We rent out machines for clearing banks, ditches and orchards, and customers drive them hard and clean them badly.
We want a radio-controlled tracked brush mower with a front dozer blade, so that nobody has to stand on the slope.

1. A 9 hp petrol engine drives the cutter, and the tracks have 24 V drives.
2. We expect to take 400 a year. It is a middle-priced machine.
3. It cuts at least 500 mm wide. The cutting height can be set from the transmitter anywhere from 30 to 130 mm, and the cut stays level.
4. It climbs, descends and parks on slopes of 40 degrees, does at least 4 km/h on level ground, and turns on the spot.
5. The blade clears a path as wide as the tracks and lifts at least 80 mm off the ground. It must take everything the tracks can push with.
6. With the blade on, raised or lowered, it fits our trailers: 1,400 mm long, 1,100 mm wide, 600 mm under the cover.
7. Working mass is 150 kg, for the ramps and for two people with a winch.
8. It works a full day on fuel alone, with no stop for charging.
9. It will hit stumps and stones. A blocked cutter must not wreck the engine, and stones must not fly out at people.
10. If the radio link drops, or someone presses a stop button on the machine, the tracks and the engine stop, and the machine stays put on a slope.
11. It lives outdoors, works in mud and rain, and is hosed down after each hire.
12. Our mechanics must be able to change wear parts and tighten the tracks with ordinary hand tools.

The designer's answer:

**What the slope and the blade ask**

1. *Track torque.* I expect to end near 170 kg, so I calculate with that. On 40° each track pulls 170 × 9.81 × sin 40° / 2 = 536 N. The cord runs at 79 mm radius on the sprocket, so that is 42 N m.

2. *Track drive.* A 1,000 W, 3,200 rpm motor with a 20:1 spur reducer gives 56 N m at 160 rpm, which is 4.8 km/h. Its 4 N m spring brake holds 80 N m at the sprocket. At the 110 N m peak both tracks push 2 × 110 / 0.079 = 2,800 N, and the dozer is sized for that.

**Fitting cutter, tracks and blade into 1,400 mm**

3. *The cutter hangs between the tracks.* A deck ahead of them would cut the full width. But the tracks are 881 mm long and the deck with its front lip 647, together 1,528 mm before any blade. The price is 185 mm of pressed-down brush outside each end of the 560 mm cut.

4. *The engine rides on the deck.* A fixed engine with a belt to a moving spindle would save lifted mass. Over 100 mm of height and 225 mm between pulleys, that belt would run 12.5° out of line at either end, even if it ran true in the middle. A vertical-shaft engine turns the knife directly.

5. *An alternator feeds the tracks.* Two 12 V, 18 Ah batteries hold 432 Wh, which is 13 minutes at 2 kW. A 28 V, 80 A alternator on the deck carries all but 6 A of the rated load; the batteries add the rest and cover the peaks.

6. *The sprockets stand high.* At the rear ground wheel, the shaft would be 96 mm up and the 112 mm gearbox only 40 mm off the ground. At 260 mm it stays out of the mud. A front idler and two rollers carry each track, on sealed 6204 bearings. The sprocket overhangs the outer gearbox bearing by 40 mm, with the bearings 40 mm apart. Peak pull plus an assumed 1 kN preload in each strand puts 2.4 kN on the sprocket. With the gear's own force, that 6005 bearing sees up to 5.8 kN in reverse; it is rated 6.6 kN static.

**Keeping the cut level**

7. *Four equal 160 mm arms carry the deck.* A deck hinged at its front edge, 347 mm from the knife's axis, would tilt 17° over 100 mm of lift. Two levers and two cranks are welded to one cross tube, and tie rods turn the two rear cranks.

8. *Two 1,500 N actuators lift it.* Their arm is 55 mm at the top and 42 mm at the bottom, so they give 166 and 126 N m. A 40 kg deck asks 63 and 37 N m. The 50 mm stroke turns the levers 54° and moves the knife from 150 to 21 mm. Self-locking screws hold the height.

**When the knife hits a stump**

9. *Shear bolts protect the shaft.* Two M6 class 4.6 bolts at 24 mm radius give way at 2 × 20.1 mm² × 240 MPa × 0.024 m = 230 N m. Friction under the central bolt adds to that; the shaft should yield only near 850. A piloted washer keeps the knife centred afterwards. The keyed hub is both knife seat and belt pulley.

10. *Stones must stay under the machine.* Knife tips run at 94 m/s. The deck's rear wall reaches 5 mm below the knife, and cuttings leave under it into a hood with hanging flaps. Six more flaps hang in front; heels on their lugs stop them short of the knife. The rear flaps alone would end 85 mm above the ground, so each carries a rubber skirt that reaches down to 25 mm. In reverse a rod stops the flaps, and the skirts fold in under them to 18 mm outside the knife's circle.

**Taking the push into the frame**

11. *The blade is 990 mm wide,* 30 mm beyond each track. A push of 2,800 N at the edge acts 96 mm below the pivots. Two slotted stays, 51 mm above the pivots, hold it with 2.7 kN each, so each pivot pin takes 4.1 kN. The pins stand in the side plates from one side only, so a 4.76 mm plate doubles each 3 mm nose. All the push at one corner would load the near pin 2.7 times as hard, and bend a 12 mm pin at 690 MPa. The pins are therefore 18 mm thick: 10,900 N × 10.6 mm / 567 mm³ = 204 MPa, while C45 yields at 305 MPa even if only normalised.

12. *One central strut lifts the blade.* A push at the blade's top is worst with the blade raised, and asks 2,800 × 216 / 124 = 4,900 N. The strut drives with 4,000 N and holds 6,000.

**Stopping, and keeping water out**

13. *One chain cuts everything.* The main switch, both stop-button contacts and a radio watchdog feed the contactor. Losing any of them drops the drives, sets the brakes and earths the ignition.

14. *Electrics sit in a rear box* with baffled vents and a foam seal under the lid. The track drivers stand outside it under the hood, so they are potted. Leads pass grommets and are tied to webs under the rails and to the front tube. Deck leads hang in free loops for the lift travel.

**Making 400 a year**

- Side plates, track beams and dozer plate: S355, 3.04 mm, laser cut and bent. Other frame parts, deck, levers and stays: S235. These parts need no special tooling; bends take stock radii, with reliefs at the corners.
- Hood, box and lid: DC01, 1.52 mm, laser cut and bent. Flaps: DC01, 1.9 mm, curled round the rod's size.
- Rollers, idlers and sprocket hubs: ductile iron, sand cast, then turned on their seats. The hub's hollows have draft.
- Sprockets: 15.88 mm S355, laser cut and tapped.
- Pins and axles: C45, turned. Cutter hub, spacers and rods: free-cutting steel, turned or sawn.
- Knife: 42CrMo4, laser cut, wings bent, hardened to 44 HRC, then ground and blackened.
- Frame tubes and push arms: sawn. Bumper: bent tube.
- Wear strip and rear skirts: cut from 10 mm rubber sheet.
- Bush seats in welded parts are reamed after welding. Steelwork is powder coated, and so are the welded-in bosses and the bumper spacers; the other turned parts and the castings are zinc plated.
- Bought: engine, alternator, gearmotors, tracks, actuators, strut, batteries, drivers, radio, switches, lamps, bearings, bushes and the draw bolt for them.

**Assembly and service**

1. Weld and coat frame, lift lever, deck and dozer. The dozer beam's inner webs go in before it is closed.
2. Fit forks, wheels, gearmotors, sprockets and tracks.
3. Fit lamps and bumper; bolt on the equipped rear box, then its baffles and the rear guard.
4. Pin the lift lever and rear cranks. Build engine, alternator, belt and knife onto the deck, and hang it.
5. Fit actuators, tie rods, strut, dozer and stays.
6. Add batteries, hood and lid; test every stop.

A window in each track beam gives a spanner the tension nut, once the idler's two axle bolts are slackened. The knife comes off with three bolts, the wear strip with seven.

**Check against the brief**

1. 9 hp and 24 V: met by engine rating and drives. I count on 4.7 kW at 3,200 rpm.
2. 400 a year: processes suit it. Price: not costed; the parts list must be priced before release.
3. Cut: met, 560 mm wide, 21 to 150 mm high, level by equal arms.
4. Speed: met, 4.8 km/h. Slope: torque and brakes suffice; grip, tipping and engine lubrication at 40° are to be tested. Spot turns: to be tested.
5. Blade: width met, 990 over 930 mm; lift met, 98 mm. Full push: missed. Spread evenly, pivot pins and strut carry it by calculation. With all of it at one corner the pivot pins hold, but noses, stays and push arms must still be calculated for both loads. There is no trip spring either, so a stump at full speed can overload the dozer. A speed limit must be worked out for the blade lowered and raised; if the raised blade can't take a stump at 4 km/h, it needs a trip spring.
6. Trailer: met, 1,235 mm long with the blade raised, 990 wide, 520 high.
7. Mass: missed. My estimate is 171 kg, still to be weighed. Do your ramps and winch carry that? If not, 21 kg, and what a knife brake and a trip spring add, must come out of steelwork and batteries, at a higher price. The batteries weigh only 10 kg together, so whether the steelwork can spare the rest must be calculated.
8. Full day: to be tested. At full output the alternator's belt takes about 3.8 kW, leaving under 1 kW for the knife, so on steep ground the controller slows the tracks as soon as the supply falls under 26 V. A flat battery must be charged before the engine will start.
9. Shaft protection and thrown stones: to be tested. A gap of 25 mm stays open under the rear skirts, and they drag in the cuttings. The front flaps end 13 mm below the knife, so a 130 mm cut leaves 117 mm open in front, and the raised blade leaves 98 mm under its edge. Stones must be tested that way too, with the blade raised. If any get out, the front needs a longer curtain, hung far enough ahead that it can't fold back into the knife.
10. Stops: missed for the knife, which has no brake and runs down freely. The engine needs a flywheel brake, set by the same chain. The brake and the magnet that holds it off must be chosen and given room, and the stopping time measured. The other stops are to be tested.
11. Mud and hosing: to be tested.
12. Hand tools: met. Wheel bearings and pivot bushes are press fits, so spare wheels come with their bearings fitted. Worn bushes are driven out with a drift, and a draw bolt that comes with the machine pulls the new ones in with a spanner.

The model that follows has no flywheel brake, no trip spring, no draw bolt and no lighter steelwork yet. No machine should go out on hire before the misses are settled and the open tests passed.

design.py (build123d, millimetres) builds the pieces and their assembly, and ends with product, the parts list, where each made piece names the folder of its shop programs. Its other words: bodies: what moves as one, the first standing still; joins: how the copies of a body hold; joints: a tree, each at 0 in the pose drawn; stops: copies that meet at the end of a range; loops: pins that close a linkage; couples: gears, screws, belts and cables; rolls: how it runs on the floor; cables: drawn only; order: each copy with the way it comes from, and how far; show: about six seconds of the product at work; along: threaded on before the wire is fixed; yearly: how many are made in a year; spec: the ratings, loads, sizes and flows of such a product; drives: what moves each axis; tools: tool points with their payload. Part 1 of 4:

FILE: design.py
"""Radio-controlled tracked brush mower with a front dozer: 9 hp petrol cutter, 24 V track drives.

The dozer is at -x and the machine's left side at -y. Sizes across are given for the right side.
"""
import math
from functools import cache

from build123d import *


SIDES = (-1, 1)  # left, right: odd copies are left ones, even copies right ones

# Stock gauges, and their inside bend radii
COVER, THIN, SHEET, PLATE, HEAVY = 1.52, 1.9, 3.04, 4.76, 6.35
COVER_R, THIN_R, SHEET_R, PLATE_R = 1.6, 2, 3.5, 6
COVER_BEND, SHEET_BEND = COVER + COVER_R, SHEET + SHEET_R
TUBE_WALL, SMALL_BAR, VENT_HOLE = 2, 22.225, 5
CLEAR = {3: 3.4, 4: 4.5, 5: 5.5, 6: 6.6, 8: 9, 10: 11, 12: 13.5}  # clearance holes by thread
PITCH = {3: 0.5, 4: 0.7, 5: 0.8, 6: 1, 8: 1.25, 10: 1.5, 12: 1.75, 14: 2}
CLINCH_HOLE, SMALL_CLINCH_HOLE, STANDOFF_HOLE = 8.7, 5.4, 4.2  # for self-clinching M6 and M4 nuts and M3 standoffs

# Track and wheels
TRACK_Y, TRACK_W, LINKS = 391, 148, 36
TREAD, BAND, CORD, GUIDE = 10, 14, 7, 17  # lug height, band, cord line above the inside, guide lug height
TRACK_SEAM = 10.5  # a mould seam on each side of the windows
IDLER_R, ROLLER_R, SPROCKET_R = 66, 47, 72
IDLER = (-360, TREAD + BAND + IDLER_R)
MID_ROLLER = (38, TREAD + BAND + ROLLER_R)
REAR_ROLLER = (360, TREAD + BAND + ROLLER_R)
SPROCKET = (226, 260)
AXLES = (IDLER, MID_ROLLER, REAR_ROLLER)
TRACK_WHEELS = ((*IDLER, IDLER_R), (*REAR_ROLLER, ROLLER_R), (*SPROCKET, SPROCKET_R))
WHEEL_HALF, WHEEL_HUB_R, WHEEL_BORE, IDLER_FLANGE_R = 40, 29, 40, 52
BEARING_D, BEARING_OD, BEARING_W = 20, 47, 14  # 6204-2RS
AXLE_D, AXLE_TAP, AXLE_GROOVE = 19.98, 26, (19, 1.3)  # groove for circlip DIN 471 20 x 1.2
TEETH, TOOTH_R, SPROCKET_T, SPROCKET_PHASE = 9, 86, 15.88, 20
HUB_R, HUB_BOSS_R, HUB_PILOT, HUB_BORE, HUB_FLANGE, HUB_IN, HUB_OUT, HUB_PCR = 45, 18, 40, 20, 9, 30, 15, 32
HUB_KEY = (6, 12.8)  # keyway for DIN 6885 6 x 6: width, reach from the axis
HUB_Y = TRACK_Y + SPROCKET_T / 2  # the face that the sprocket is screwed to
TENSION = (-5, 65)  # the front axle's travel in its slots
FORK_GAP, FORK_REACH, FORK_T, FORK_R, STUD_L = 92, 84, 7.94, 10, 190

# Frame
SIDE_Y, RAIL_Y, RAIL_Z, RAIL_END = 308, 268, 317, 140
INNER_Y = SIDE_Y - SHEET
FRONT_X, FRONT_BACK, FRONT_LOW, REAR_X = -428, -372, 252, 324
BEAM_Y, BEAM_Z, BEAM_LOW, BEAM_X = 456, 127, 52, (-364, 305)
WINDOW_X = (-168, -126.6)  # spanner window over the tension nut
LONG_NUT_L, TENSION_WASHER_T, NUT_PLAY = 36, 2.5, 1  # the track holds the nut against the rear bulkhead; the play takes up the welded gap
BULKHEAD_X = (WINDOW_X[1] - LONG_NUT_L - 2 * TENSION_WASHER_T - NUT_PLAY, WINDOW_X[1])  # the faces that look at the nut
GUIDE_WAY = (26, 74)  # half width and top of the bulkheads' arch: the track's band meets the beam before its guide lugs reach this
NOSE = ((-362, BEAM_Z, 6), (-368, 169, 14), (-402, 169, 14), (-410, 119, 10), (-490, 119, 21), (-490, 72, 21), (-420, BEAM_LOW, 30))  # carries the dozer's pins
NOSE_Y, NOSE_END, AXLE_BOLT_WAY = INNER_Y - PLATE, -350, 31  # a plate doubles the nose on its inside
APRON = ((-262, 300), 113)  # between these x the beam's leg is the frame's only wall, up to this z
AXLE_L = BEAM_Y - SIDE_Y - 2 * SHEET  # the beam's legs spring by the bends' tolerance, and the bolts draw them onto the axle
WHEEL_AT = TRACK_Y - SIDE_Y - SHEET  # the wheel's middle along its axle
AXLE_GROOVES = (WHEEL_AT - WHEEL_HALF - AXLE_GROOVE[1], WHEEL_AT + WHEEL_HALF)
GUSSETS = ((7, SIDE_Y), (216, SIDE_Y + PLATE))
REAR_MEMBER_Z, FRAME_TUBE, FRAME_TUBES = (204, 305), 31.75, ((311, 150), (-370, 270))  # the front tube takes the dozer strut's twist
MEMBER_WINDOW, MEMBER_WINDOW_PITCH, MEMBER_WINDOW_Z = (80, 48), 120, 268  # lighten the rear member where the box covers it
BUMPER_X, BUMPER_Z, BUMPER_Y, BUMPER_END, BUMPER_R = -450, 269, 446, -337, 75  # the tube's middle line
BUMPER_TUBE, BUMPER_BOLTS = (19.05, 38.1, 1.6), (-272, -222, 222, 272)
BUMPER_GAP, BUMPER_SOCKET = FRONT_X - BUMPER_X + BUMPER_TUBE[0] / 2 - BUMPER_TUBE[2], 23  # the spacers reach through to the front wall
LAMP, LAMP_HOOD_Z = (-398, 234), 387
RAIL_BUSH, RAIL_HOLE = (-41, 288), 12
WEB_Y, WEB_LOW, TIE_XS, TIE_SLOT_Z = 273, 278, (-270, -70), 284.5  # a web under each rail carries the bosses' inner ends and the harness
PIN_WAY = 24  # the front hanger pin goes in through the web
UNDER_RAIL, HARNESS_HALF, STRAND = (282.5, 277), 5.8, 2.8
TUBE_TIE_YS, LEAD_D = (-250, 70, 250), 5  # ties hold the leads of lamps and strut to the front tube, away from silencer and cranks
TURN_X, LAMP_LEAD_Z = FRAME_TUBES[1][0] + (FRAME_TUBE + LEAD_D) / 2, UNDER_RAIL[1] - STRAND
STRUT_LEAD_Z = LAMP_LEAD_Z - LEAD_D

# Track gearmotor: two spur stages, 15:60 and 13:65
STAGE_1, STAGE_2 = (18.75, 75), (19.5, 97.5)  # pitch diameters
CLUSTER_UP = sum(STAGE_2) / 2
MOTOR_UP = CLUSTER_UP + sum(STAGE_1) / 2
GEARBOX_BOLTS = [(x, z) for x in (-42, 42) for z in (-42, 42)]
GEARBOX_DEEP, MOTOR_L, BRAKE_L, SNOUT_D, SNOUT_L = 55, 124, 30, 60, 61

# Deck lift
PIVOT_Z, LEVER_X, CRANK_X = 297, -321, -13
ARM, LINK_R, LINK_ANGLE, CROSS_R, CROSS_ANGLE = 160, 57, 104, 105, 110
PIVOT_SHIM, LINK_SHIM = 2, 1  # shim packs, made up from nothing to twice this to suit the welded widths
BUSH_FLANGE, BUSH_L, SHORT_BUSH_L, SHIM_PLAY, HANGER_PLAY = 1, 12, 5, 0.3, 1
LEVER_Y, CRANK_Y = SIDE_Y + BUSH_FLANGE + PIVOT_SHIM + SHIM_PLAY, RAIL_Y - BUSH_FLANGE - PIVOT_SHIM - SHIM_PLAY  # the faces that look at the rail
CRANK_IN = CRANK_Y - HEAVY
HANGER_Y = CRANK_IN - 2 * BUSH_FLANGE - HANGER_PLAY
ACTUATOR_Y, ACTUATOR_PIN, STROKE, EYE_W = (LEVER_Y + CRANK_Y) / 2, (-88, 350), 50, 18
EYE_GAP, PIN_PLAY = EYE_W + 1.4, 0.7  # between two welded lugs; end play of pins through weldments
CROSS_TUBE, CROSS_HALF = (25.4, TUBE_WALL), 325
TIE_Y, TIE_D, ROD_END_L, TIE_IN, TIE_THREAD = CRANK_IN - 10, 11.112, 36, 12, 22
PIN_D, PIN_HOLE, PIN_HEAD, PIN_GROOVE, PIN_TIP = 11.94, 12.2, (20, 4), (11.5, 1.1), 2.5  # groove for DIN 471 12 x 1
BUSH_SEAT, BOSS_D, BOSS_SPIGOT, BOSS_HOLE = 14, 25.4, 22, 22.225
BOSS_L = SIDE_Y - RAIL_Y
LEVER_GRIP = LEVER_Y + HEAVY - CRANK_IN + PIN_PLAY
CRANK_GRIP = SIDE_Y + BUSH_FLANGE - CRANK_IN + 0.2
HANGER_GRIP = CRANK_Y - HANGER_Y + PLATE + PIN_PLAY
SPACER_D, SPACER_BORE, SPACER_L, SPACER_STEP = 17, 8.4, (LEVER_Y - CRANK_Y) / 2 - LINK_SHIM, EYE_W / 2 + 0.2
THICK_WASHER = {6: (6.4, 17, 3), 8: (8.4, 21, 4), 10: (10.5, 25, 4)}  # DIN 7349; under a shoulder screw's nut it bridges the thread's undercut

# Deck, as drawn at its greatest cutting height
DECK_Z, DECK_Y, DECK_X, DECK_LOW = 198, 290, (-326, 285), 140
DECK_UNDER, DECK_IN = DECK_Z - SHEET, DECK_Y - SHEET
DECK_LIP, LIP_ANGLE = 51, 45  # the front lip stops the flaps
REAR_WALL_LOW, CORNER_GAP = 145, 0.5  # the rear wall reaches below the knife and stops stones; the cuttings leave under it; its ends are welded to the sides
ENGINE_X, ENGINE_PCD, ENGINE_PILOT = -15, 203, 70  # standard foot of vertical-shaft mower engines
CRANK_D, CRANK_L, CRANK_SHOULDER = 25, 62, 4  # their standard shaft: end and shoulder below the mounting face
CRANK_KEY, CRANK_KEY_L, CRANK_KEY_AT, CRANK_TAP = (8, 15.8), 45, 28, 34  # keyway for DIN 6885 8 x 7; the key's middle below the shoulder; 3/8-24 UNF
MOUNT_Z, MOUNT_X, MOUNT_Y = 221, (-138, 274), 122  # a case on the deck carries engine and alternator, and the belt runs inside it
MOUNT_UNDER, ENGINE_FOOT = MOUNT_Z - SHEET, MOUNT_Z - DECK_Z
HATCH_RIM, GUARD_SCREWS = 9, [(x, s * y) for x, y in ((-105, 107), (125, 107), (259, 70)) for s in SIDES]  # the case opens downward, and the belt guard shuts it
CUT, KNIFE_Z, KNIFE_W, KNIFE_BOLT, KNIFE_TAP = 560, 150, 68, 24, 14
KNIFE_EDGE, KNIFE_BEVEL, KNIFE_LAND, KNIFE_GRIND = ((160, -34), (280, -24)), 30, 0.6, 0.2  # the last: stock in the centre hole
KNIFE_BACK, KNIFE_WING, WING_BEND = ((60, 34), (190, 22)), (274, 24), (15, 12)  # trailing edge; the wing's end and width; its angle and radius
KNIFE_WASHER, KNIFE_PILOT = (32, 3, 10), (CRANK_D - 0.04, PLATE + 3)  # flange, its thickness, bore; the pilot centres the knife in the hub's bore
BELT_Z, PULLEYS, PULLEY_HALF, BELT_C = 206, (112, 71), 9, 225.4  # V-belt section A, 710 long
GROOVE_TOP, GROOVE_DEEP, GROOVE_PITCH, GROOVE_ANGLE = 13.1, 12, 3.3, 34  # ISO 4183, section A, pulleys up to 118
CUTTER_HUB_L, CUTTER_BOSS_D, CUTTER_SEAT_D = MOUNT_Z - CRANK_SHOULDER - KNIFE_Z - PLATE, 40, 62
ALTERNATOR_X, ALTERNATOR_EAR, ALTERNATOR_HOLE = ENGINE_X + BELT_C, 102, 82
ALTERNATOR_SWING = (-8.5, 14)  # degrees about its left ear: 15 to take the belt up, 25 to lay it on

# Flaps before the deck, and behind it in a hood on the frame
FLAP_ROD, FLAP_ROD_D, FLAP_TAP, FLAP_DROP, FLAP_EYE = (-340, 168), 9.525, 16, 31, 5.1  # swung back to its stop, a flap stays 13 outside the knife's circle
FLAP_PITCH, FLAP_W, FLAP_NECK, LUG_NOTCH, LUG_HEEL = 95.5, 94, 12, 9.8, 22  # below its neck a flap is wider than its eye, and stops on the lugs' heels
FLAP_EYE_W = FLAP_PITCH - PLATE - 1.2
FLAP_YS, LUG_YS = [(k - 2.5) * FLAP_PITCH for k in range(6)], [(k - 2) * FLAP_PITCH for k in range(5)]
REAR_GUARD, REAR_BOLTS, REAR_BOLT_Z = ((REAR_X, 233), (REAR_X, 206), (404, 170)), (-240, -80, 80, 240), 222
REAR_CHEEK, REAR_ROD, REAR_DROP = (392, 124), (360, 162), 77  # the fringe is a row of plain flaps with rubber skirts
SKIRT_DROP, SKIRT_SCREW = (53, 137), (30, 64)  # a skirt's edges below the rod; its screws' half distance and drop; folded in, it stays 18 outside the knife's circle
STOP_ROD = (345, 137)  # a boot can't push the rear flaps in past it

# Dozer
DOZER_PIVOT, DOZER_HALF = (-468, 97), 495
DOZER_PIN, DOZER_PIN_HOLE = (17.94, (24, 4), (17, 1.3)), 18.2  # diameter, head, groove for DIN 471 18 x 1.2
DOZER_BUSH, DOZER_SEAT, DOZER_BOSS_D = (18, 26), 20, 28.575  # the bush's bore and flange
DOZER_FACE, DOZER_RAKE, DOZER_TOE = ((-644, 258), (-641, 190), (-655, 105)), 26, 95  # top and creases; the lowest facet
STRIP_FROM, STRIP_W, STRIP_T, BAR_W, STRIP_BOLT = 29, 87, 10, 44, 22
STRIP_BOLTS = (-450, -237, -105, 0, 105, 237, 450)
SHELF_Z, SHELF_X, END_RIB_Y, RIB_Y = 122, -578, 425, 335
BOX_LOW, BOX_TOE, NUT_WAY = 72, 30, (43, 42, 24)  # the beam closes to a box behind the toe; slots for the strip's nuts: from the toe, length, width
RIB_WINDOW = ((-600, 82), (25, 16))
STAY_PIN, STAY_SLOT, STAY_Y = (-385, 150), (-524, 146), NOSE_Y - 0.5
STAY_TRAVEL, STAY_SLOT_W, STAY_PLAY, STAY_SCREW = 25, 10.6, 0.1, (-549, 174)  # the play is less than that of the strut's pins
STAY_GRIP = SIDE_Y - STAY_Y + PLATE + PIN_PLAY
EAR_Y = STAY_Y - PLATE - 0.5 - HEAVY  # the ear lies on the push arm's outer face
PUSH_ARM, PUSH_ARM_X, PUSH_ARM_HOLE = (25.4, 38.1, TUBE_WALL), (SHELF_X - DOZER_PIVOT[0], 20), 28.85
PUSH_ARM_Y, DOZER_BOSS_Y = EAR_Y - PUSH_ARM[0] / 2, (SIDE_Y - CRANK_GRIP + 1.5, NOSE_Y - 1.7)
STRUT_REAR, STRUT_FRONT, STRUT_TRAVEL, STRUT_MOTOR = (-372, 208), (-570, 200), 45, -48

# Hood, rear box and lid
TOP_Z, HOOD_X, HOOD_Y, NOTCH_X, NOTCH_Y = 487, (92, 317), 305, 198, 155
HOOD_SCREW, HOOD_FOOT, HOOD_SEAM = (301, 243), (76, 285), 323
BOX_Y, BOX_Z = 303, 237
BOX_BOLTS, BOX_BOLT_Z = (-285, -180, 180, 285), 287  # high on the rear member; the outer two hold the box beside its side walls, which carry the batteries
LID_FACE, LID_RIM, LID_SCREW_Z = ((326, TOP_Z), (425, TOP_Z), (497, 400), (497, 232)), 13, 258
HINGE, HINGE_Y, HINGE_SCREW, HINGE_NOTCH = (322.5, 493), 195, 15, 27
HINGE_BOX_Z, HINGE_LID_X, HINGE_T = 472, 345, 4
VENT_X, VENT_PITCH, VENT_ROWS = 345, 14, ((372, 445), (289, 360))
BAFFLE_X, BAFFLE_Z = 380, (272, 458)
STOP_AT, CHARGE_AT, METER_Y, KEY_Y, PANEL_HOLE, METER_CUT = (383, 0), (383, 76), 68, 210, 22.3, (28, 56)
HORN_AT, SERVICE_AT = (-232, 432), (236, 460)
FLOOR_Z, WALL_X, WELD_Y = BOX_Z + COVER, REAR_X + COVER, BOX_Y - COVER - 0.5

# Inside the box
BATTERY, BATTERY_X, CLAMP_Y, CLAMP_W = (77, 181, 167), 436, 202, 30  # 12 V 18 Ah sealed lead block
BATTERY_STEP, BATTERY_POST = (24, 14), (-26.5, 68)  # its terminals stand in a step of the lid
FOAM, FOAM_SET = 5, 3.6  # the batteries' pads and the lid's seal, free and squeezed
LEDGE, SEAL_X = (340, TOP_Z - COVER - FOAM_SET), (328, 338)  # the front wall folds back under the lid, and carries a foam seal from side to side
BOARD, BOARD_Z, BOARD_T, STANDOFF = (170, 110), 405, 1.6, 10
BOARD_HOLES = [(u, v) for u in (-80, 80) for v in (-50, 50)]
DRIVER_AT, DRIVER_SCREW = (185, 422), 60
BOX_GROMMETS = ((125, 345, 30), (277, 440, 20))  # y, z, hole
FLOOR_UNITS = ((351, 245, 0), (435, 252, 90), (366, 0, 0), (376.5, -250, 90))  # x, y, turn: contactor, main fuse, drive fuse, minus bar
FOOT_SCREW, STUD_H, CONTACTOR_H, FUSE_H, EARTH_H = 30, 14, 58, 18, 18
MEGA, MIDI, BAR_PITCH = 50.8, 30, 22  # between the studs of bolt-down fuses, M8 and M5, and of the bus bar, M8
CONTACTOR_POLES = ((0, -13, 8), (0, 13, 8))  # x, y, thread
FUSE_POLES = ((-16, MEGA / 2, 8), (-16, -MEGA / 2, 8), (8, MEGA / 2, 5), (8, MEGA / 2 - MIDI, 5), (22, -30, 5))  # battery, drives; battery, alternator; controls
DRIVE_POLES = ((-MIDI / 2, 0, 8), *((x, s * 16, 5) for x in (MIDI / 2, -MIDI / 2) for s in SIDES))  # contactor; left and right driver; their fuses' other ends
EARTH_POLES = [(0, (k - 1.5) * BAR_PITCH, 8) for k in range(4)]
RECEIVER_AT = (190, 350)
PLUGS = {"left lift": (-72, 33), "left lamp": (-72, 20), "horn": (-72, 7), "engine": (-72, -6), "left driver": (-72, -33),
         "right lift": (72, 33), "right lamp": (72, 20), "dozer": (72, 7), "service": (72, -20), "right driver": (72, -33),
         "stop": (-56, 45), "voltmeter": (-42, 45), "charger": (21, 45), "main switch": (38, 45), "supply": (58, 45),
         "contactor": (52, -46), "receiver": (34, -46)}  # keyed sockets on the board


# ---------------------------------------------------------------- geometry helpers
def polar(centre, r, angle):
    return centre[0] + r * math.cos(math.radians(angle)), centre[1] + r * math.sin(math.radians(angle))


def side(y):
    """A sketch plane in (x, z); it extrudes toward -y."""
    return Plane.XZ.offset(-y)


def across(x):
    """A sketch plane in (y, z); it extrudes toward +x."""
    return Plane.YZ.offset(x)


def level(z):
    return Plane.XY.offset(z)


def profile(*corners):
    """A face through corners (u, v), or (u, v, radius) where the corner is rounded."""
    points, ends = [Vector(c[0], c[1]) for c in corners], []
    for k, p in enumerate(points):
        r = corners[k][2] if len(corners[k]) > 2 else 0
        back, on = (points[k - 1] - p).normalized(), (points[(k + 1) % len(points)] - p).normalized()
        half = math.radians(back.get_angle(on)) / 2
        ends.append((p + back * (r / math.tan(half)), p + (back + on).normalized() * (r / math.sin(half) - r), p + on * (r / math.tan(half))) if r else (p, None, p))
    edges = []
    for k, (a, middle, b) in enumerate(ends):
        if (a - ends[k - 1][2]).length > 1e-6:
            edges.append(Edge.make_line(ends[k - 1][2], a))
        if middle is not None:
            edges.append(Edge.make_three_point_arc(a, middle, b))
    return Face(Wire(edges))


def beside(points, t):
    """The line that runs t to the left of these points."""
    ways = [(Vector(*b) - Vector(*a)).normalized() for a, b in zip(points, points[1:])]
    left = [Vector(-w.Y, w.X) for w in (ways[0], *ways, ways[-1])]
    return [tuple(Vector(*p) + (a + b) * (t / (1 + a.dot(b))))[:2] for p, a, b in zip(points, left, left[1:])]


def folded(points, t, r):
    """The section of a sheet that lies to the left of these points and is bent at each of them."""
    turns = [(b[0] - a[0]) * (c[1] - b[1]) > (b[1] - a[1]) * (c[0] - b[0]) for a, b, c in zip(points, points[1:], points[2:])]
    face = [(*p, radius) for p, radius in zip(points, (0, *(r + t * left for left in turns), 0))]
    back = [(*p, radius) for p, radius in zip(beside(points, t), (0, *(r + t * (not left) for left in turns), 0))]
    return profile(*face, *back[::-1])


def bend(a, b, first, last, t, r):
    """A bend about the line a to b, from the wall that lies toward first to the wall that lies toward last."""
    a, b, first, last = Vector(a), Vector(b), Vector(first).normalized(), Vector(last).normalized()
    wall = Face(Wire.make_polygon([a + first * r, b + first * r, b + first * (r + t), a + first * (r + t)]))
    return Solid.revolve(wall, first.get_angle(last), Axis(a, first.cross(last)))


def wrap(wheels):
    """For a band anticlockwise round wheels (u, v, r): the direction of the outside where it leaves each."""
    return [math.degrees(math.atan2(b[1] - a[1], b[0] - a[0]) - math.acos((a[2] - b[2]) / math.dist(a[:2], b[:2]))) for a, b in zip(wheels, (*wheels[1:], wheels[0]))]


def hull(wheels, more=0):
    """The face inside a taut band round these wheels, each larger by more."""
    leave, edges = wrap(wheels), []
    for k, w in enumerate(wheels):
        arrive, after = leave[k - 1], wheels[(k + 1) % len(wheels)]
        edges.append(Edge.make_three_point_arc(*(polar(w, w[2] + more, arrive + (leave[k] - arrive) % 360 * f) for f in (0, 0.5, 1))))
        edges.append(Edge.make_line(polar(w, w[2] + more, leave[k]), polar(after, after[2] + more, leave[k])))
    return Face(Wire(edges))


def turned(*corners):
    """A solid of revolution about z through corners (r, z)."""
    return Solid.revolve(Plane.XZ * profile(*corners), 360, Axis.Z)


def block(xs, ys, zs, r=0):
    """A block between these limits, its upright edges rounded by r."""
    plan = profile((xs[0], ys[0], r), (xs[1], ys[0], r), (xs[1], ys[1], r), (xs[0], ys[1], r))
    return Solid.extrude(Pos(0, 0, zs[0]) * plan, (0, 0, zs[1] - zs[0]))


def rod(d, a, b):
    way = Vector(b) - Vector(a)
    return Solid.make_cylinder(d / 2, way.length, Plane(origin=a, z_dir=way))


def left_hand(piece):
    with BuildPart() as mirrored:
        add(piece)
        mirror(about=Plane.XZ, mode=Mode.REPLACE)
    return mirrored.part


LINK = polar((0, 0), LINK_R, LINK_ANGLE)  # the link pin and the cross tube, from their lever's pivot
CROSS = polar((0, 0), CROSS_R, CROSS_ANGLE)
FRONT_LINK, REAR_LINK = ((x + LINK[0], PIVOT_Z + LINK[1]) for x in (LEVER_X, CRANK_X))
ACTUATOR_L, STRUT_L = math.dist(ACTUATOR_PIN, FRONT_LINK), math.dist(STRUT_REAR, STRUT_FRONT)
TIE_L = CRANK_X - LEVER_X - 2 * (ROD_END_L - TIE_IN)
ENGINE_BOLTS = [polar((0, 0), ENGINE_PCD / 2, a) for a in (60, 180, 300)]
HUB_SCREWS = [polar((0, 0), HUB_PCR, 270 + 72 * k) for k in range(5)]
DOZER_LINE = (*DOZER_FACE, polar(DOZER_FACE[2], DOZER_TOE, 270 - DOZER_RAKE))
DOZER_BACK = beside(DOZER_LINE, SHEET)
FLOOR_SCREWS = [polar(unit, FOOT_SCREW, unit[2] + a) for unit in FLOOR_UNITS for a in (-90, 90)]
RAKE = Plane(origin=(DOZER_FACE[2][0], 0, DOZER_FACE[2][1]), x_dir=(0, -1, 0), z_dir=(-math.cos(math.radians(DOZER_RAKE)), 0, math.sin(math.radians(DOZER_RAKE))))
SLOPE_WAY = Vector(LID_FACE[2][0] - LID_FACE[1][0], 0, LID_FACE[2][1] - LID_FACE[1][1])
SLOPE = Plane(origin=Vector(LID_FACE[1][0], 0, TOP_Z) + SLOPE_WAY / 2, x_dir=SLOPE_WAY, z_dir=SLOPE_WAY.cross(Vector(0, 1, 0)))


def dozer_back(z):
    """The point of the dozer plate's back at this height."""
    a, b = next((a, b) for a, b in zip(DOZER_BACK, DOZER_BACK[1:]) if z >= b[1])
    return a[0] + (b[0] - a[0]) * (z - a[1]) / (b[1] - a[1]), z


def guard_roof(x):
    """The point of the rear guard's underside at this x."""
    a, b = REAR_GUARD[1:]
    return x, a[1] + (b[1] - a[1]) * (x - a[0]) / (b[0] - a[0])


BEAM_LINE = (polar(dozer_back(BOX_TOE), 1.4, -DOZER_RAKE), (SHELF_X, BOX_LOW), (SHELF_X, SHELF_Z), dozer_back(SHELF_Z))
DECK_LINE = ((DECK_X[1], REAR_WALL_LOW), (DECK_X[1], DECK_Z), (DECK_X[0], DECK_Z), polar((DECK_X[0], DECK_Z), DECK_LIP, 180 + LIP_ANGLE))


# ---------------------------------------------------------------- frame
@cache
def make_right_side_plate():
    top, ((start, end), apron) = RAIL_Z - SHEET_BEND, APRON
    with BuildPart() as plate:
        with BuildSketch(side(SIDE_Y)):
            add(profile((FRONT_X, top), (FRONT_X, FRONT_LOW, 3), (-245, FRONT_LOW, 42), (-245, BEAM_Z, 6), *NOSE,
                        (start, BEAM_LOW, 5), (start, apron, 25), (end, apron, 25), (end, BEAM_LOW, 5), (REAR_X + 6, BEAM_LOW, 10),
                        (REAR_X + 6, RAIL_Z - 3, 3), (RAIL_END + 5, RAIL_Z - 3, 3), (RAIL_END + 5, top - 4, 2), (RAIL_END, top - 4, 2), (RAIL_END, top)))
            with Locations((LEVER_X, PIVOT_Z), (CRANK_X, PIVOT_Z)):
                Circle(BOSS_HOLE / 2, mode=Mode.SUBTRACT)
            with Locations(DOZER_PIVOT):
                Circle(DOZER_PIN_HOLE / 2, mode=Mode.SUBTRACT)
            with Locations(STAY_PIN):
                Circle(PIN_HOLE / 2, mode=Mode.SUBTRACT)
            with Locations((-152, 172), (-91, 172)):  # wash-out holes
                Circle(8, mode=Mode.SUBTRACT)
            with Locations((IDLER[0] + sum(TENSION) / 2, IDLER[1])):  # room for the inner axle bolts
                SlotCenterToCenter(TENSION[1] - TENSION[0], AXLE_BOLT_WAY, mode=Mode.SUBTRACT)
            with Locations(SPROCKET):
                Circle(SNOUT_D / 2 + 0.2, mode=Mode.SUBTRACT)
                with Locations(*GEARBOX_BOLTS):
                    Circle(CLEAR[8] / 2, mode=Mode.SUBTRACT)
        extrude(amount=SHEET)
        add(bend((FRONT_X, SIDE_Y - SHEET_BEND, top), (RAIL_END, SIDE_Y - SHEET_BEND, top), (0, 1, 0), (0, 0, 1), SHEET, SHEET_R))
        with BuildSketch(level(RAIL_Z)):  # the rail
            add(profile((FRONT_X, RAIL_Y), (RAIL_END, RAIL_Y, 4), (RAIL_END, SIDE_Y - SHEET_BEND), (FRONT_X, SIDE_Y - SHEET_BEND)))
            with Locations(RAIL_BUSH):
                Circle(RAIL_HOLE / 2, mode=Mode.SUBTRACT)
            with Locations(HOOD_FOOT):
                Circle(CLINCH_HOLE / 2, mode=Mode.SUBTRACT)
        extrude(amount=-SHEET)
    return plate.part


def make_left_side_plate():
    return left_hand(make_right_side_plate())


@cache
def make_nose_plate():
    with BuildPart() as plate:
        with BuildSketch(side(PLATE / 2)):
            add(profile((NOSE_END, BEAM_Z, 3), *NOSE, (NOSE_END, BEAM_LOW, 3)))
            with Locations(DOZER_PIVOT):
                Circle(DOZER_PIN_HOLE / 2, mode=Mode.SUBTRACT)
            with Locations(STAY_PIN):
                Circle(PIN_HOLE / 2, mode=Mode.SUBTRACT)
            with Locations((IDLER[0] + sum(TENSION) / 2, IDLER[1])):
                SlotCenterToCenter(TENSION[1] - TENSION[0], AXLE_BOLT_WAY + 6, mode=Mode.SUBTRACT)
        extrude(amount=PLATE)
    return plate.part


@cache
def make_right_track_beam():
    (front, rear), top = BEAM_X, BEAM_Z - SHEET_BEND
    with BuildPart() as beam:
        with BuildSketch(side(SIDE_Y + SHEET)) as leg:
            add(profile((front, top), (front, top - 3), (-394, top - 3, 30), (-394, BEAM_LOW, 34), (381, BEAM_LOW, 18), (381, 84, 16), (rear + 5, top - 3), (rear, top - 3), (rear, top)))
            with Locations((IDLER[0] + sum(TENSION) / 2, IDLER[1])):
                SlotCenterToCenter(TENSION[1] - TENSION[0], PIN_HOLE, mode=Mode.SUBTRACT)
            with Locations(MID_ROLLER, REAR_ROLLER):
                Circle(PIN_HOLE / 2, mode=Mode.SUBTRACT)
        extrude(amount=SHEET)
        extrude(Pos(0, BEAM_Y - SIDE_Y - SHEET, 0) * leg.sketch, amount=SHEET)
        for y, way in ((SIDE_Y + SHEET_BEND, -1), (BEAM_Y - SHEET_BEND, 1)):
            add(bend((front, y, top), (rear, y, top), (0, way, 0), (0, 0, 1), SHEET, SHEET_R))
        add(block(BEAM_X, (SIDE_Y + SHEET_BEND, BEAM_Y - SHEET_BEND), (BEAM_Z - SHEET, BEAM_Z)))
        with BuildSketch(level(BEAM_Z)):  # the idler stands through the top
            with Locations((0, TRACK_Y)):
                add(profile((front - 5, -43), (-252, -43, 6), (-252, -14, 3), (-217, -14, 13), (-217, 14, 13), (-252, 14, 3), (-252, 43, 6), (front - 5, 43)))
        extrude(amount=-SHEET, mode=Mode.SUBTRACT)
        add(block(WINDOW_X, (350, BEAM_Y + 10), (73, BEAM_Z + 10), 5), mode=Mode.SUBTRACT)
    return beam.part


def make_left_track_beam():
    return left_hand(make_right_track_beam())


@cache
def make_bulkhead():
    top, inner, outer = BEAM_Z - SHEET, SIDE_Y + SHEET - TRACK_Y, BEAM_Y - SHEET - TRACK_Y
    (half, arch), low = GUIDE_WAY, 60
    with BuildPart() as bulkhead:
        with BuildSketch(across(-PLATE / 2)):
            add(profile((inner, low), (low - arch - half, low, 5), (-half, arch, 5), (half, arch, 5), (half + arch - low, low, 5), (outer, low), (outer, top - 5), (outer - 5, top), (inner + 5, top), (inner, top - 5)))
            with Locations((0, IDLER[1])):
                Circle(CLEAR[12] / 2, mode=Mode.SUBTRACT)
        extrude(amount=PLATE)
    return bulkhead.part


@cache
def make_gusset():
    with BuildPart() as gusset:
        with BuildSketch(across(-PLATE / 2)):
            add(profile((7, 0), (66, 0), (66, 4), (4, 40), (0, 40), (0, 7)))
        extrude(amount=PLATE)
    return gusset.part


@cache
def make_motor_plate():
    with BuildPart() as plate:
        with BuildSketch(side(PLATE / 2)):
            add(profile((85, BEAM_Z + 1, 3), (310, BEAM_Z + 1, 3), (310, RAIL_Z - SHEET_BEND + 2, 6), (RAIL_END + 20, RAIL_Z - SHEET_BEND + 2, 6), (RAIL_END, 300, 6), (85, 300, 6)))
            with Locations(SPROCKET):
                Circle(SNOUT_D / 2 + 0.2, mode=Mode.SUBTRACT)
                with Locations(*GEARBOX_BOLTS):
                    Circle(CLEAR[8] / 2, mode=Mode.SUBTRACT)
        extrude(amount=PLATE)
    return plate.part


def make_front_member():
    top = RAIL_Z - SHEET_BEND
    with BuildPart() as member:
        with BuildSketch(side(0)):
            add(folded([(FRONT_BACK, RAIL_Z), (FRONT_X, RAIL_Z), (FRONT_X, FRONT_LOW)], SHEET, SHEET_R))
        extrude(amount=RAIL_Y, both=True)
        add(block((FRONT_X, FRONT_X + SHEET), (-INNER_Y, INNER_Y), (FRONT_LOW, top - 3)))
        for y in BUMPER_BOLTS:
            add(rod(CLEAR[10], (FRONT_X, y, BUMPER_Z), (FRONT_X + SHEET, y, BUMPER_Z)), mode=Mode.SUBTRACT)
        with Locations(*[(LAMP[0], s * LAMP[1], RAIL_Z) for s in SIDES]):
            Hole(CLEAR[8] / 2, SHEET)
    return member.part


def make_rear_member():
    low, high = REAR_MEMBER_Z
    with BuildPart() as member:
        with BuildSketch(side(0)):
            add(folded([(REAR_X - 30, low), (REAR_X, low), (REAR_X, high), (REAR_X - 30, high)], SHEET, SHEET_R))
        extrude(amount=INNER_Y, both=True)
        with BuildSketch(across(REAR_X)):
            with Locations(*[(y, BOX_BOLT_Z) for y in BOX_BOLTS], *[(y, REAR_BOLT_Z) for y in REAR_BOLTS]):
                Circle(CLEAR[8] / 2)
            with Locations((0, MEMBER_WINDOW_Z)):
                with GridLocations(MEMBER_WINDOW_PITCH, 0, 3, 1):
                    RectangleRounded(*MEMBER_WINDOW, 12)
        extrude(amount=-SHEET, mode=Mode.SUBTRACT)
    return member.part


def box_tube(w, h, wall):
    """The section of a rectangular tube."""
    with BuildSketch(mode=Mode.PRIVATE) as section:
        RectangleRounded(w, h, 2 * wall)
        RectangleRounded(w - 2 * wall, h - 2 * wall, wall, mode=Mode.SUBTRACT)
    return section.sketch


@cache
def make_frame_tube():
    with BuildPart() as tube:
        extrude(side(0) * box_tube(FRAME_TUBE, FRAME_TUBE, TUBE_WALL), amount=INNER_Y, both=True)
        with Locations((0, 0, -FRAME_TUBE / 2 + 3)):
            Hole(VENT_HOLE / 2, 3)  # vent and drain
    return tube.part


@cache
def make_pivot_boss():
    with BuildPart() as boss:
        add(turned((BUSH_SEAT / 2 + 0.4, 0), (BOSS_SPIGOT / 2, 0), (BOSS_SPIGOT / 2, -SHEET), (BOSS_D / 2, -SHEET), (BOSS_D / 2, -BOSS_L), (BUSH_SEAT / 2 + 0.4, -BOSS_L),
                   (BUSH_SEAT / 2, 0.4 - BOSS_L), (BUSH_SEAT / 2, -0.4)))
    return boss.part


@cache
def make_rail_web():
    front, rear, top = LEVER_X - 19, CRANK_X + 19, RAIL_Z - SHEET
    with BuildPart() as web:
        with BuildSketch(side(SHEET / 2)):
            add(profile((front, top), (front, WEB_LOW, 18), (rear, WEB_LOW, 18), (rear, top)))
            with Locations((LEVER_X, PIVOT_Z), (CRANK_X, PIVOT_Z)):
                Circle(BOSS_D / 2 + 0.15, mode=Mode.SUBTRACT)
            with Locations(*[(x, TIE_SLOT_Z) for x in TIE_XS]):
                SlotOverall(9, 4, mode=Mode.SUBTRACT)
            with Locations((LEVER_X + ARM, PIVOT_Z)):
                Circle(PIN_WAY / 2, mode=Mode.SUBTRACT)
        extrude(amount=SHEET)
    return web.part


@cache
def make_actuator_lug():
    with BuildPart() as lug:
        with BuildSketch(side(PLATE / 2)):
            add(profile((-10, RAIL_Z - ACTUATOR_PIN[1]), (10, RAIL_Z - ACTUATOR_PIN[1]), (10, 11, 10), (-10, 11, 10)))
            Circle(4.2, mode=Mode.SUBTRACT)
        extrude(amount=PLATE)
    return lug.part


@cache
def make_frame_strut_lug():
    (x, z), web, under = STRUT_REAR, FRONT_X + SHEET, RAIL_Z - SHEET
    tube_x, tube_z = (v - FRAME_TUBE / 2 for v in FRAME_TUBES[1])
    with BuildPart() as lug:
        with BuildSketch(side(PLATE / 2)):
            add(profile((x - 15, z - 15, 14), (x + 15, z - 15, 14), (x + 15, tube_z), (tube_x, tube_z), (tube_x, under), (web + 6, under), (web, under - 6), (web, FRONT_LOW + 4), (x - 15, z + 22, 10)))
            with Locations(STRUT_REAR):
                Circle(5.2, mode=Mode.SUBTRACT)
        extrude(amount=PLATE)
    return lug.part


@cache
def make_right_lamp_hood():
    front, top, knee, outer = FRONT_X - SHEET, LAMP_HOOD_Z - SHEET_BEND, 175, 300
    with BuildPart() as hood:
        with BuildSketch(across(front + SHEET_BEND)):
            add(folded([(outer, LAMP_HOOD_Z), (knee, LAMP_HOOD_Z), (123, RAIL_Z + 2)], SHEET, SHEET_R))
        extrude(amount=44)
        add(bend((front + SHEET_BEND, knee + 4, top), (front + SHEET_BEND, outer, top), (0, 0, 1), (-1, 0, 0), SHEET, SHEET_R))
        with BuildSketch(across(front)):
            add(profile((knee + 4, top), (knee + 4, top - 3), (knee - 4, top - 3), (123, RAIL_Z), (123, 303, 3), (272, 303, 6), (outer, 362, 12), (outer, top)))
            for k in range(5):  # slats in front of the lamp
                z, inner, far = 364 - 9 * k, 182 - 7 * k, 272 - 3 * k
                add(profile((inner, z + 2.8, 1), (inner - 4.5, z - 2.8, 1), (far - 2, z - 2.8, 1), (far, z + 2.8, 1)), mode=Mode.SUBTRACT)
        extrude(amount=SHEET)
    return hood.part


def make_left_lamp_hood():
    return left_hand(make_right_lamp_hood())


def make_bumper():
    with BuildPart() as bumper:
        with BuildLine(level(BUMPER_Z)) as path:
            FilletPolyline((BUMPER_END, -BUMPER_Y), (BUMPER_X, -BUMPER_Y), (BUMPER_X, BUMPER_Y), (BUMPER_END, BUMPER_Y), radius=BUMPER_R)
        sweep(Pos(0, -BUMPER_Y, BUMPER_Z) * (across(BUMPER_END) * box_tube(*BUMPER_TUBE)), path=path.wire())
        for y in BUMPER_BOLTS:
            add([rod(d, (BUMPER_X, y, BUMPER_Z), (BUMPER_X + reach, y, BUMPER_Z)) for d, reach in ((CLEAR[10], -15), (BUMPER_SOCKET, 15))], mode=Mode.SUBTRACT)
    return bumper.part


@cache
def make_bumper_spacer():
    with BuildPart() as spacer:
        Cylinder(SMALL_BAR / 2, BUMPER_GAP)
        Hole(CLEAR[10] / 2)
    return spacer.part


# ---------------------------------------------------------------- running gear
def wheel_outside(r, rim):
    """Half of a wheel's outside (r, z), from its middle to its hub's face; rim: the radius of a middle rim."""
    middle = [(rim, 0), (rim, 6), (WHEEL_HUB_R - 1, 12, 3)] if rim else [(WHEEL_HUB_R - 1, 0)]
    return [*middle, (WHEEL_HUB_R - 1, 20.5, 3), (r, 24), (r, 34), (WHEEL_HUB_R + 1, 37.5, 2), (WHEEL_HUB_R + 1, WHEEL_HALF)]


def wheel(r, rim=0):
    floor = WHEEL_HALF - BEARING_W
    half = [*wheel_outside(r, rim)[1:], (BEARING_OD / 2 + 0.5, WHEEL_HALF), (BEARING_OD / 2 - 0.01, WHEEL_HALF - 0.5), (BEARING_OD / 2 - 0.01, floor), (WHEEL_BORE / 2, floor)]
    with BuildPart() as spool:
        with BuildSketch(Plane.XZ):
            add(profile(*half, *[(p[0], -p[1], *p[2:]) for p in half[::-1]]))
        revolve(axis=Axis.Z)
    return spool.part


@cache
def make_track_roller():
    return wheel(ROLLER_R)


@cache
def make_front_idler():
    return wheel(IDLER_FLANGE_R, IDLER_R)


@cache
def make_axle():
    (groove, wide), r = AXLE_GROOVE, AXLE_D / 2
    with BuildPart() as axle:
        add(turned((0, 0), (r - 0.5, 0), (r, 0.5), (r, AXLE_L - 0.5), (r - 0.5, AXLE_L), (0, AXLE_L)))
        for z in AXLE_GROOVES:
            add(turned((groove / 2, z), (r, z), (r, z + wide), (groove / 2, z + wide)), mode=Mode.SUBTRACT)
        for z, way in ((0, 1), (AXLE_L, -1)):  # M12 in both ends
            add(turned((0, z), (6.2, z), (6, z + way * 0.2), (6, z + way * AXLE_TAP), (5.1, z + way * AXLE_TAP), (5.1, z + way * (AXLE_TAP + 5)), (0, z + way * (AXLE_TAP + 8))), mode=Mode.SUBTRACT)
    return axle.part


@cache
def make_tension_fork():
    half, back = FORK_GAP / 2 + FORK_T, FORK_REACH + FORK_T
    with BuildPart() as fork:
        with BuildSketch():
            add(folded([(-19, -half), (back, -half), (back, half), (-19, half)], FORK_T, FORK_R))
        extrude(amount=19, both=True)
        fillet(fork.edges().filter_by(Axis.Y).group_by(Axis.X)[0], 5)
        with BuildSketch(side(0)):  # the axle lies in these notches
            with Locations((-20.2, 0)):
                SlotCenterToCenter(40, 20.4)
        extrude(amount=half, both=True, mode=Mode.SUBTRACT)
        add(rod(CLEAR[12], (FORK_REACH, 0, 0), (back, 0, 0)), mode=Mode.SUBTRACT)
    return fork.part


@cache
def make_sprocket():
    with BuildPart() as sprocket:
        with BuildSketch():
            Circle(SPROCKET_R)
            with PolarLocations(0, TEETH, SPROCKET_PHASE):
                add(profile((SPROCKET_R - 4, -12), (TOOTH_R, -5, 3), (TOOTH_R, 5, 3), (SPROCKET_R - 4, 12)))
            for spoke in (90, 210, 330):
                SlotArc(Edge.make_circle(51, start_angle=spoke + 18, end_angle=spoke + 102), 16, mode=Mode.SUBTRACT)
            Circle(HUB_PILOT / 2 + 0.1, mode=Mode.SUBTRACT)
            with Locations(*HUB_SCREWS):
                Circle(4, mode=Mode.SUBTRACT)  # M8
        extrude(amount=-SPROCKET_T)
    return sprocket.part


def hub_scallops(low, high):
    """The five cast hollows in the hub's rim, with their draft."""
    return [Pos(*polar((0, 0), HUB_R + 4, 90 + 72 * k), low) * Solid.make_cone(12 + low * 0.03, 12 + high * 0.03, high - low) for k in range(5)]


@cache
def make_sprocket_hub():
    bore, pilot = HUB_BORE / 2, HUB_PILOT / 2 - 0.02
    with BuildPart() as hub:
        add(turned((bore + 0.5, -HUB_IN), (pilot - 1, -HUB_IN), (pilot, 1 - HUB_IN), (pilot, 0), (HUB_R, 0), (HUB_R, HUB_FLANGE), (HUB_BOSS_R, HUB_FLANGE), (HUB_BOSS_R, HUB_OUT - 1), (HUB_BOSS_R - 1, HUB_OUT),
                   (bore, HUB_OUT), (bore, 0.5 - HUB_IN)))
        add(hub_scallops(-1, HUB_FLANGE + 1), mode=Mode.SUBTRACT)
        add(block((0, HUB_KEY[1]), (-HUB_KEY[0] / 2, HUB_KEY[0] / 2), (-HUB_IN, HUB_OUT)), mode=Mode.SUBTRACT)
        with Locations(*[(*p, HUB_FLANGE) for p in HUB_SCREWS]):
            Hole(CLEAR[8] / 2, HUB_FLANGE)
    return hub.part


def track_place(run):
    """The place on the band's inside at this length of cord from the sprocket's driving tooth; z points outward."""
    wheels = (TRACK_WHEELS[2], *TRACK_WHEELS[:2])
    leave = wrap(wheels)
    run = (run + math.radians((SPROCKET_PHASE + 360 / TEETH - leave[-1]) % 360) * (SPROCKET_R + CORD)) % track_length()
    for k, w in enumerate(wheels):
        arc = math.radians((leave[k] - leave[k - 1]) % 360) * (w[2] + CORD)
        angle = leave[k - 1] + math.degrees(min(run, arc) / (w[2] + CORD))
        after = wheels[(k + 1) % 3]
        straight = math.dist(polar(w, w[2], leave[k]), polar(after, after[2], leave[k]))
        if run <= arc + straight:
            x, z = polar(polar(w, w[2], angle), max(run - arc, 0), angle + 90)
            return Pos(x, 0, z) * Rot(0, 90 - angle, 0)
        run -= arc + straight


@cache
def track_length():
    return hull(TRACK_WHEELS, CORD).outer_wire().length


def frustum(base, top, z0, z1):
    return Solid.make_loft([Wire.make_polygon([(*p, z) for p in points]) for points, z in ((base, z0), (top, z1))], ruled=True)


@cache
def make_rubber_track():
    pitch = track_length() / LINKS
    base = [(-15, 12), (-15, 30), (-8, 36), (-8, 50), (-15, 56), (-15, 73.5), (8, 73.5), (8, 60), (22, 55), (22, 31), (8, 26), (8, 12)]
    top = [(-10, 16), (-10, 27), (-3, 33), (-3, 53), (-10, 59), (-10, 72), (3, 72), (3, 56), (16, 51), (16, 35), (3, 30), (3, 16)]
    lugs = {s: frustum([(u, s * v) for u, v in base], [(u, s * v) for u, v in top], BAND - 4, BAND + TREAD) for s in SIDES}
    guides = [frustum([(-10, s * 9.5), (10, s * 9.5), (10, s * 21), (-10, s * 21)], [(-4, s * 11), (4, s * 11), (4, s * 18), (-4, s * 18)], 2, -GUIDE) for s in SIDES]
    with BuildPart() as track:
        with BuildSketch(side(0)):
            add(hull(TRACK_WHEELS, BAND))
            add(hull(TRACK_WHEELS), mode=Mode.SUBTRACT)
        extrude(amount=TRACK_W / 2, both=True)
        for s in SIDES:
            with BuildSketch(side(s * TRACK_SEAM)):
                add(hull(TRACK_WHEELS, BAND + 1))
                add(hull(TRACK_WHEELS, BAND - 1.5), mode=Mode.SUBTRACT)
            extrude(amount=1, both=True, mode=Mode.SUBTRACT)
        add([*(track_place((k + 0.25 * s) * pitch) * lugs[s] for k in range(LINKS) for s in SIDES), *(track_place((k + 0.5) * pitch) * g for k in range(LINKS) for g in guides)])
        add([track_place(k * pitch) * block((-13, 13), (-8.6, 8.6), (-3, BAND + 1)) for k in range(LINKS)], mode=Mode.SUBTRACT)  # windows for the sprocket's teeth
        add(block((-500, 500), (-TRACK_W, TRACK_W), (-10, 0)), mode=Mode.SUBTRACT)  # the ground presses the lugs flat
    return track.part


# ---------------------------------------------------------------- deck lift
@cache
def make_outer_lever():
    with BuildPart() as lever:
        with BuildSketch(side(HEAVY / 2)):
            with Locations(Pos(*polar((0, 0), CROSS_R / 2 + 1, CROSS_ANGLE)) * Rot(0, 0, CROSS_ANGLE)):
                add(profile((-CROSS_R / 2 - 18, -17, 7), (CROSS_R / 2 + 17, -18, 17), (CROSS_R / 2 + 17, 18, 17), (-CROSS_R / 2 - 18, 17, 7)))
            Circle(PIN_HOLE / 2, mode=Mode.SUBTRACT)
            with Locations(LINK):
                Circle(4.1, mode=Mode.SUBTRACT)
            with Locations(CROSS):
                Circle(CROSS_TUBE[0] / 2 + 0.1, mode=Mode.SUBTRACT)
        extrude(amount=HEAVY)
    return lever.part


def bell_crank(end, r, tube=0):
    with BuildPart() as crank:
        with BuildSketch(side(HEAVY / 2)) as outline:
            add(hull(((0, 0, 19), (ARM, 0, 15))))
            add(hull(((0, 0, 19), (*end, r))))
            fillet(outline.vertices().sort_by_distance((18, 20, 0))[0], 20)
            Circle(PIN_HOLE / 2, mode=Mode.SUBTRACT)
            with Locations((ARM, 0)):
                Circle(BUSH_SEAT / 2, mode=Mode.SUBTRACT)
            with Locations(LINK):
                Circle(4.1, mode=Mode.SUBTRACT)
            if tube:
                with Locations(end):
                    Circle(tube / 2 + 0.1, mode=Mode.SUBTRACT)
        extrude(amount=HEAVY)
    return crank.part


@cache
def make_front_crank():
    return bell_crank(CROSS, 18, CROSS_TUBE[0])


@cache
def make_rear_crank():
    return bell_crank(LINK, 14)

def make_cross_tube():
    with BuildPart() as tube:
        with BuildSketch(side(0)):
            Circle(CROSS_TUBE[0] / 2)
            Circle(CROSS_TUBE[0] / 2 - CROSS_TUBE[1], mode=Mode.SUBTRACT)
        extrude(amount=CROSS_HALF, both=True)
    return tube.part


@cache
def headed_pin(grip, d=PIN_D, top=PIN_HEAD, neck=PIN_GROOVE):
    """A pin whose head bears on z = 0, with a circlip groove beyond the grip."""
    (head, high), (groove, wide), r = top, neck, d / 2
    end = -grip - wide - PIN_TIP
    with BuildPart() as pin:
        with BuildSketch(Plane.XZ):
            add(profile((0, high), (head / 2 - 0.6, high), (head / 2, high - 0.6), (head / 2, 0), (r, 0), (r, -grip), (groove / 2, -grip), (groove / 2, -grip - wide), (r, -grip - wide),
                        (r, end + 0.8), (r - 0.8, end), (0, end)))
        revolve(axis=Axis.Z)
    return pin.part


def make_lever_pin():
    return headed_pin(LEVER_GRIP)


def make_pivot_pin():
    return headed_pin(CRANK_GRIP)


def make_dozer_pin():
    return headed_pin(CRANK_GRIP, *DOZER_PIN)


def make_hanger_pin():
    return headed_pin(HANGER_GRIP)


def make_stay_pin():
    return headed_pin(STAY_GRIP)


@cache
def make_link_spacer():
    """Two of these meet inside the actuator's eye, which swings on their spigots."""
    bore, r = SPACER_BORE / 2, SPACER_D / 2
    with BuildPart() as spacer:
        add(turned((bore, 0), (PIN_D / 2 - 0.5, 0), (PIN_D / 2, 0.5), (PIN_D / 2, SPACER_STEP), (r, SPACER_STEP), (r, SPACER_L), (bore, SPACER_L)))
    return spacer.part


@cache
def make_tie_rod():
    end = TIE_L / 2
    half = [(TIE_D / 2, end - TIE_THREAD), (4, end - TIE_THREAD), (4, end - 0.8), (3.2, end), (0, end)]  # M8 on both ends
    with BuildPart() as tie:
        add(turned(*half, *[(r, -z) for r, z in half[::-1]]))
    return tie.part


# ---------------------------------------------------------------- deck and cutter
def pan_sides(xs, y, z):
    """The two side bends of a pan whose top lies at z, each with the strip that leads to it between the corner reliefs."""
    axis, top = y - SHEET_BEND, z - SHEET_BEND
    return [piece for s in SIDES for piece in (block(xs, sorted((s * (axis - 2), s * axis)), (z - SHEET, z)),
                                               bend((xs[0], s * axis, top), (xs[1], s * axis, top), (0, 0, 1), (0, s, 0), SHEET, SHEET_R))]


def make_deck():
    start, end, top, nose = DECK_X[0] + 5, DECK_X[1] - SHEET_BEND - 2, DECK_Z - SHEET_BEND, DECK_LINE[-1]
    wall_x, wall_y = DECK_X[1] - SHEET, DECK_IN - CORNER_GAP
    with BuildPart() as deck:
        with BuildSketch(side(0)):
            add(folded(DECK_LINE, SHEET, SHEET_R))
        extrude(amount=DECK_Y - SHEET_BEND - 2, both=True)
        add(block((wall_x, DECK_X[1]), (-wall_y, wall_y), (REAR_WALL_LOW, top - 3)))  # under the corner reliefs the rear wall reaches the sides
        add(pan_sides((start, end), DECK_Y, DECK_Z))
        for s in SIDES:
            with BuildSketch(side(s * (DECK_Y - SHEET / 2))):
                add(profile((start, top), (start, top - 3), (DECK_X[0] - SHEET_BEND - 3, top - 3, 6), (*nose, 8), (nose[0], DECK_LOW, 12), (wall_x, DECK_LOW, 4), (wall_x, top - 3), (end, top - 3), (end, top)))
                with Locations(FLAP_ROD):
                    Circle(CLEAR[6] / 2, mode=Mode.SUBTRACT)
            extrude(amount=SHEET / 2, both=True)
        with BuildSketch(level(DECK_Z)):  # the hatch of the belt's case, with a lobe for each nut
            with Locations((sum(MOUNT_X) / 2, 0)):
                RectangleRounded(MOUNT_X[1] - MOUNT_X[0] - 2 * HATCH_RIM, 2 * (MOUNT_Y - HATCH_RIM), 10)
            with Locations(*GUARD_SCREWS):
                Circle(11, mode=Mode.SUBTRACT)
                Circle(CLINCH_HOLE / 2)
        extrude(amount=-SHEET, mode=Mode.SUBTRACT)
    return deck.part


def make_engine_mount():
    """A pan that is welded over the deck's hatch; its corners stay open as drains."""
    (front, rear), top = MOUNT_X, MOUNT_Z - SHEET_BEND
    start, end = front + SHEET_BEND + 2, rear - SHEET_BEND - 2
    with BuildPart() as mount:
        with BuildSketch(side(0)):
            add(folded([(rear, DECK_Z), (rear, MOUNT_Z), (front, MOUNT_Z), (front, DECK_Z)], SHEET, SHEET_R))
        extrude(amount=MOUNT_Y - SHEET_BEND - 2, both=True)
        add(pan_sides((start, end), MOUNT_Y, MOUNT_Z))
        add([block((start, end), sorted((s * (MOUNT_Y - SHEET), s * MOUNT_Y)), (DECK_Z, top)) for s in SIDES])
        with BuildSketch(level(MOUNT_Z)):
            with Locations((ENGINE_X, 0)):
                Circle(ENGINE_PILOT / 2 + 0.2)
                with Locations(*ENGINE_BOLTS):
                    Circle(CLEAR[10] / 2)
            with Locations((ALTERNATOR_X, 0)):
                Circle(ALTERNATOR_HOLE / 2)
                with Locations((0, -ALTERNATOR_EAR)):
                    Circle(CLEAR[8] / 2)
                    SlotArc(Edge.make_circle(2 * ALTERNATOR_EAR, start_angle=90 + ALTERNATOR_SWING[0], end_angle=90 + ALTERNATOR_SWING[1]), CLEAR[8])  # tightens the belt
        extrude(amount=-SHEET, mode=Mode.SUBTRACT)
    return mount.part


@cache
def make_deck_hanger():
    front, rear, bar, top = LEVER_X + ARM, CRANK_X + ARM, DECK_Z + 20, PIVOT_Z + 15
    with BuildPart() as hanger:
        with BuildSketch(side(PLATE / 2)):
            add(profile((front - 35, DECK_Z), (rear + 17, DECK_Z), (rear + 14, top, 13), (rear - 13, top, 13), (rear - 34, bar, 15), (front + 30, bar, 15), (front + 13, top, 13), (front - 13, top, 13)))
            with Locations((front, PIVOT_Z), (rear, PIVOT_Z)):
                Circle(BUSH_SEAT / 2, mode=Mode.SUBTRACT)
        extrude(amount=PLATE)
    return hanger.part


def hanging_flap(drop):
    with BuildPart() as flap:
        with BuildSketch(side(0)):
            Circle(FLAP_EYE + THIN)
            Circle(FLAP_EYE, mode=Mode.SUBTRACT)
            Rectangle(20, 20, align=Align.MAX, mode=Mode.SUBTRACT)
        extrude(amount=FLAP_EYE_W / 2, both=True)
        with BuildSketch(across(-FLAP_EYE)):
            half = [(FLAP_EYE_W / 2, 0), (FLAP_EYE_W / 2, -FLAP_NECK), (FLAP_W / 2, -FLAP_NECK), (FLAP_W / 2, -drop, 4)]
            add(profile(*[(-p[0], *p[1:]) for p in half], *half[::-1]))
        extrude(amount=-THIN)
    return flap.part


@cache
def make_guard_flap():
    return hanging_flap(FLAP_DROP)


@cache
def make_rear_flap():
    y, low = SKIRT_SCREW
    with BuildPart() as flap:
        add(hanging_flap(REAR_DROP))
        add([rod(CLEAR[6], (-FLAP_EYE - THIN, s * y, -low), (-FLAP_EYE, s * y, -low)) for s in SIDES], mode=Mode.SUBTRACT)
    return flap.part


@cache
def make_rear_skirt():
    """Hangs behind a rear flap, and bends where the steel would dig in."""
    (high, low), (y, drop), back = SKIRT_DROP, SKIRT_SCREW, STRIP_T - FLAP_EYE
    with BuildPart() as skirt:
        add(block((-FLAP_EYE, back), (-FLAP_W / 2, FLAP_W / 2), (-low, -high)))
        add([rod(CLEAR[6], (-FLAP_EYE, s * y, -drop), (back, s * y, -drop)) for s in SIDES], mode=Mode.SUBTRACT)
    return skirt.part


def rod_notch(at):
    """The way of a flap rod into a lug, from below."""
    return Pos(at[0], at[1] - 10) * SlotCenterToCenter(20, LUG_NOTCH, rotation=90, mode=Mode.PRIVATE)


@cache
def make_flap_lug():
    """Five of these carry the front rod between the flaps."""
    (x, z), (_, _, corner, tip) = FLAP_ROD, beside(DECK_LINE, SHEET)
    with BuildPart() as lug:
        with BuildSketch(side(PLATE / 2)):
            add(profile(polar(tip, 11, LIP_ANGLE), (x - 9, z - FLAP_EYE), (x + LUG_HEEL, z - FLAP_EYE, 2), (x + LUG_HEEL + 12, DECK_UNDER), (*corner, 8)))
            add(rod_notch(FLAP_ROD), mode=Mode.SUBTRACT)
        extrude(amount=PLATE)
    return lug.part


def make_rear_guard():
    axis_y, (a, b) = DECK_IN - THIN_R, (Vector(x, 0, z) for x, z in (guard_roof(REAR_X + 9), REAR_GUARD[2]))
    up = (b - a).normalized().cross(Vector(0, 1, 0))
    with BuildPart() as guard:
        with BuildSketch(side(0)):
            add(folded(REAR_GUARD, THIN, THIN_R))
        extrude(amount=axis_y - 2, both=True)
        for s in SIDES:  # the cheeks
            y = Vector(0, s, 0)
            front, rear = (p - up * THIN_R + y * axis_y for p in (a, b))
            add(Solid.extrude(Face(Wire.make_polygon([p + y * (axis_y - 2) for p in (a, b, b + up * THIN, a + up * THIN)])), y * 2))
            add(bend(front, rear, up, y, THIN, THIN_R))
            with BuildSketch(side(s * (DECK_IN + THIN / 2))):
                add(profile((front.X, front.Z), (front.X, REAR_CHEEK[1], 6), (*REAR_CHEEK, 6), (rear.X, rear.Z)))
                with Locations(REAR_ROD, STOP_ROD):
                    Circle(CLEAR[6] / 2, mode=Mode.SUBTRACT)
            extrude(amount=THIN / 2, both=True)
        add([rod(CLEAR[8], (REAR_X, y, REAR_BOLT_Z), (REAR_X + THIN, y, REAR_BOLT_Z)) for y in REAR_BOLTS], mode=Mode.SUBTRACT)
    return guard.part


@cache
def make_rear_lug():
    """Five of these carry the rear flaps' rod and back their stop rod."""
    (x, z), (stop_x, stop_z) = REAR_ROD, STOP_ROD
    with BuildPart() as lug:
        with BuildSketch(side(PLATE / 2)):
            add(profile(guard_roof(stop_x - 12), (stop_x - 12, stop_z - 6, 3), (stop_x + 2, stop_z - 6), (x - 9, z - FLAP_EYE, 2), (x + LUG_HEEL, z - FLAP_EYE, 2), guard_roof(x + LUG_HEEL)))
            add([rod_notch(REAR_ROD), rod_notch(STOP_ROD)], mode=Mode.SUBTRACT)
        extrude(amount=PLATE)
    return lug.part


@cache
def make_flap_rod():
    half = DECK_IN
    with BuildPart() as bar:
        Cylinder(FLAP_ROD_D / 2, 2 * half)
        for s in SIDES:  # M6 in both ends
            add(turned((0, s * half), (3, s * half), (3, s * (half - FLAP_TAP)), (2.5, s * (half - FLAP_TAP)), (2.5, s * (half - FLAP_TAP - 3)), (0, s * (half - FLAP_TAP - 4.5))), mode=Mode.SUBTRACT)
    return bar.part
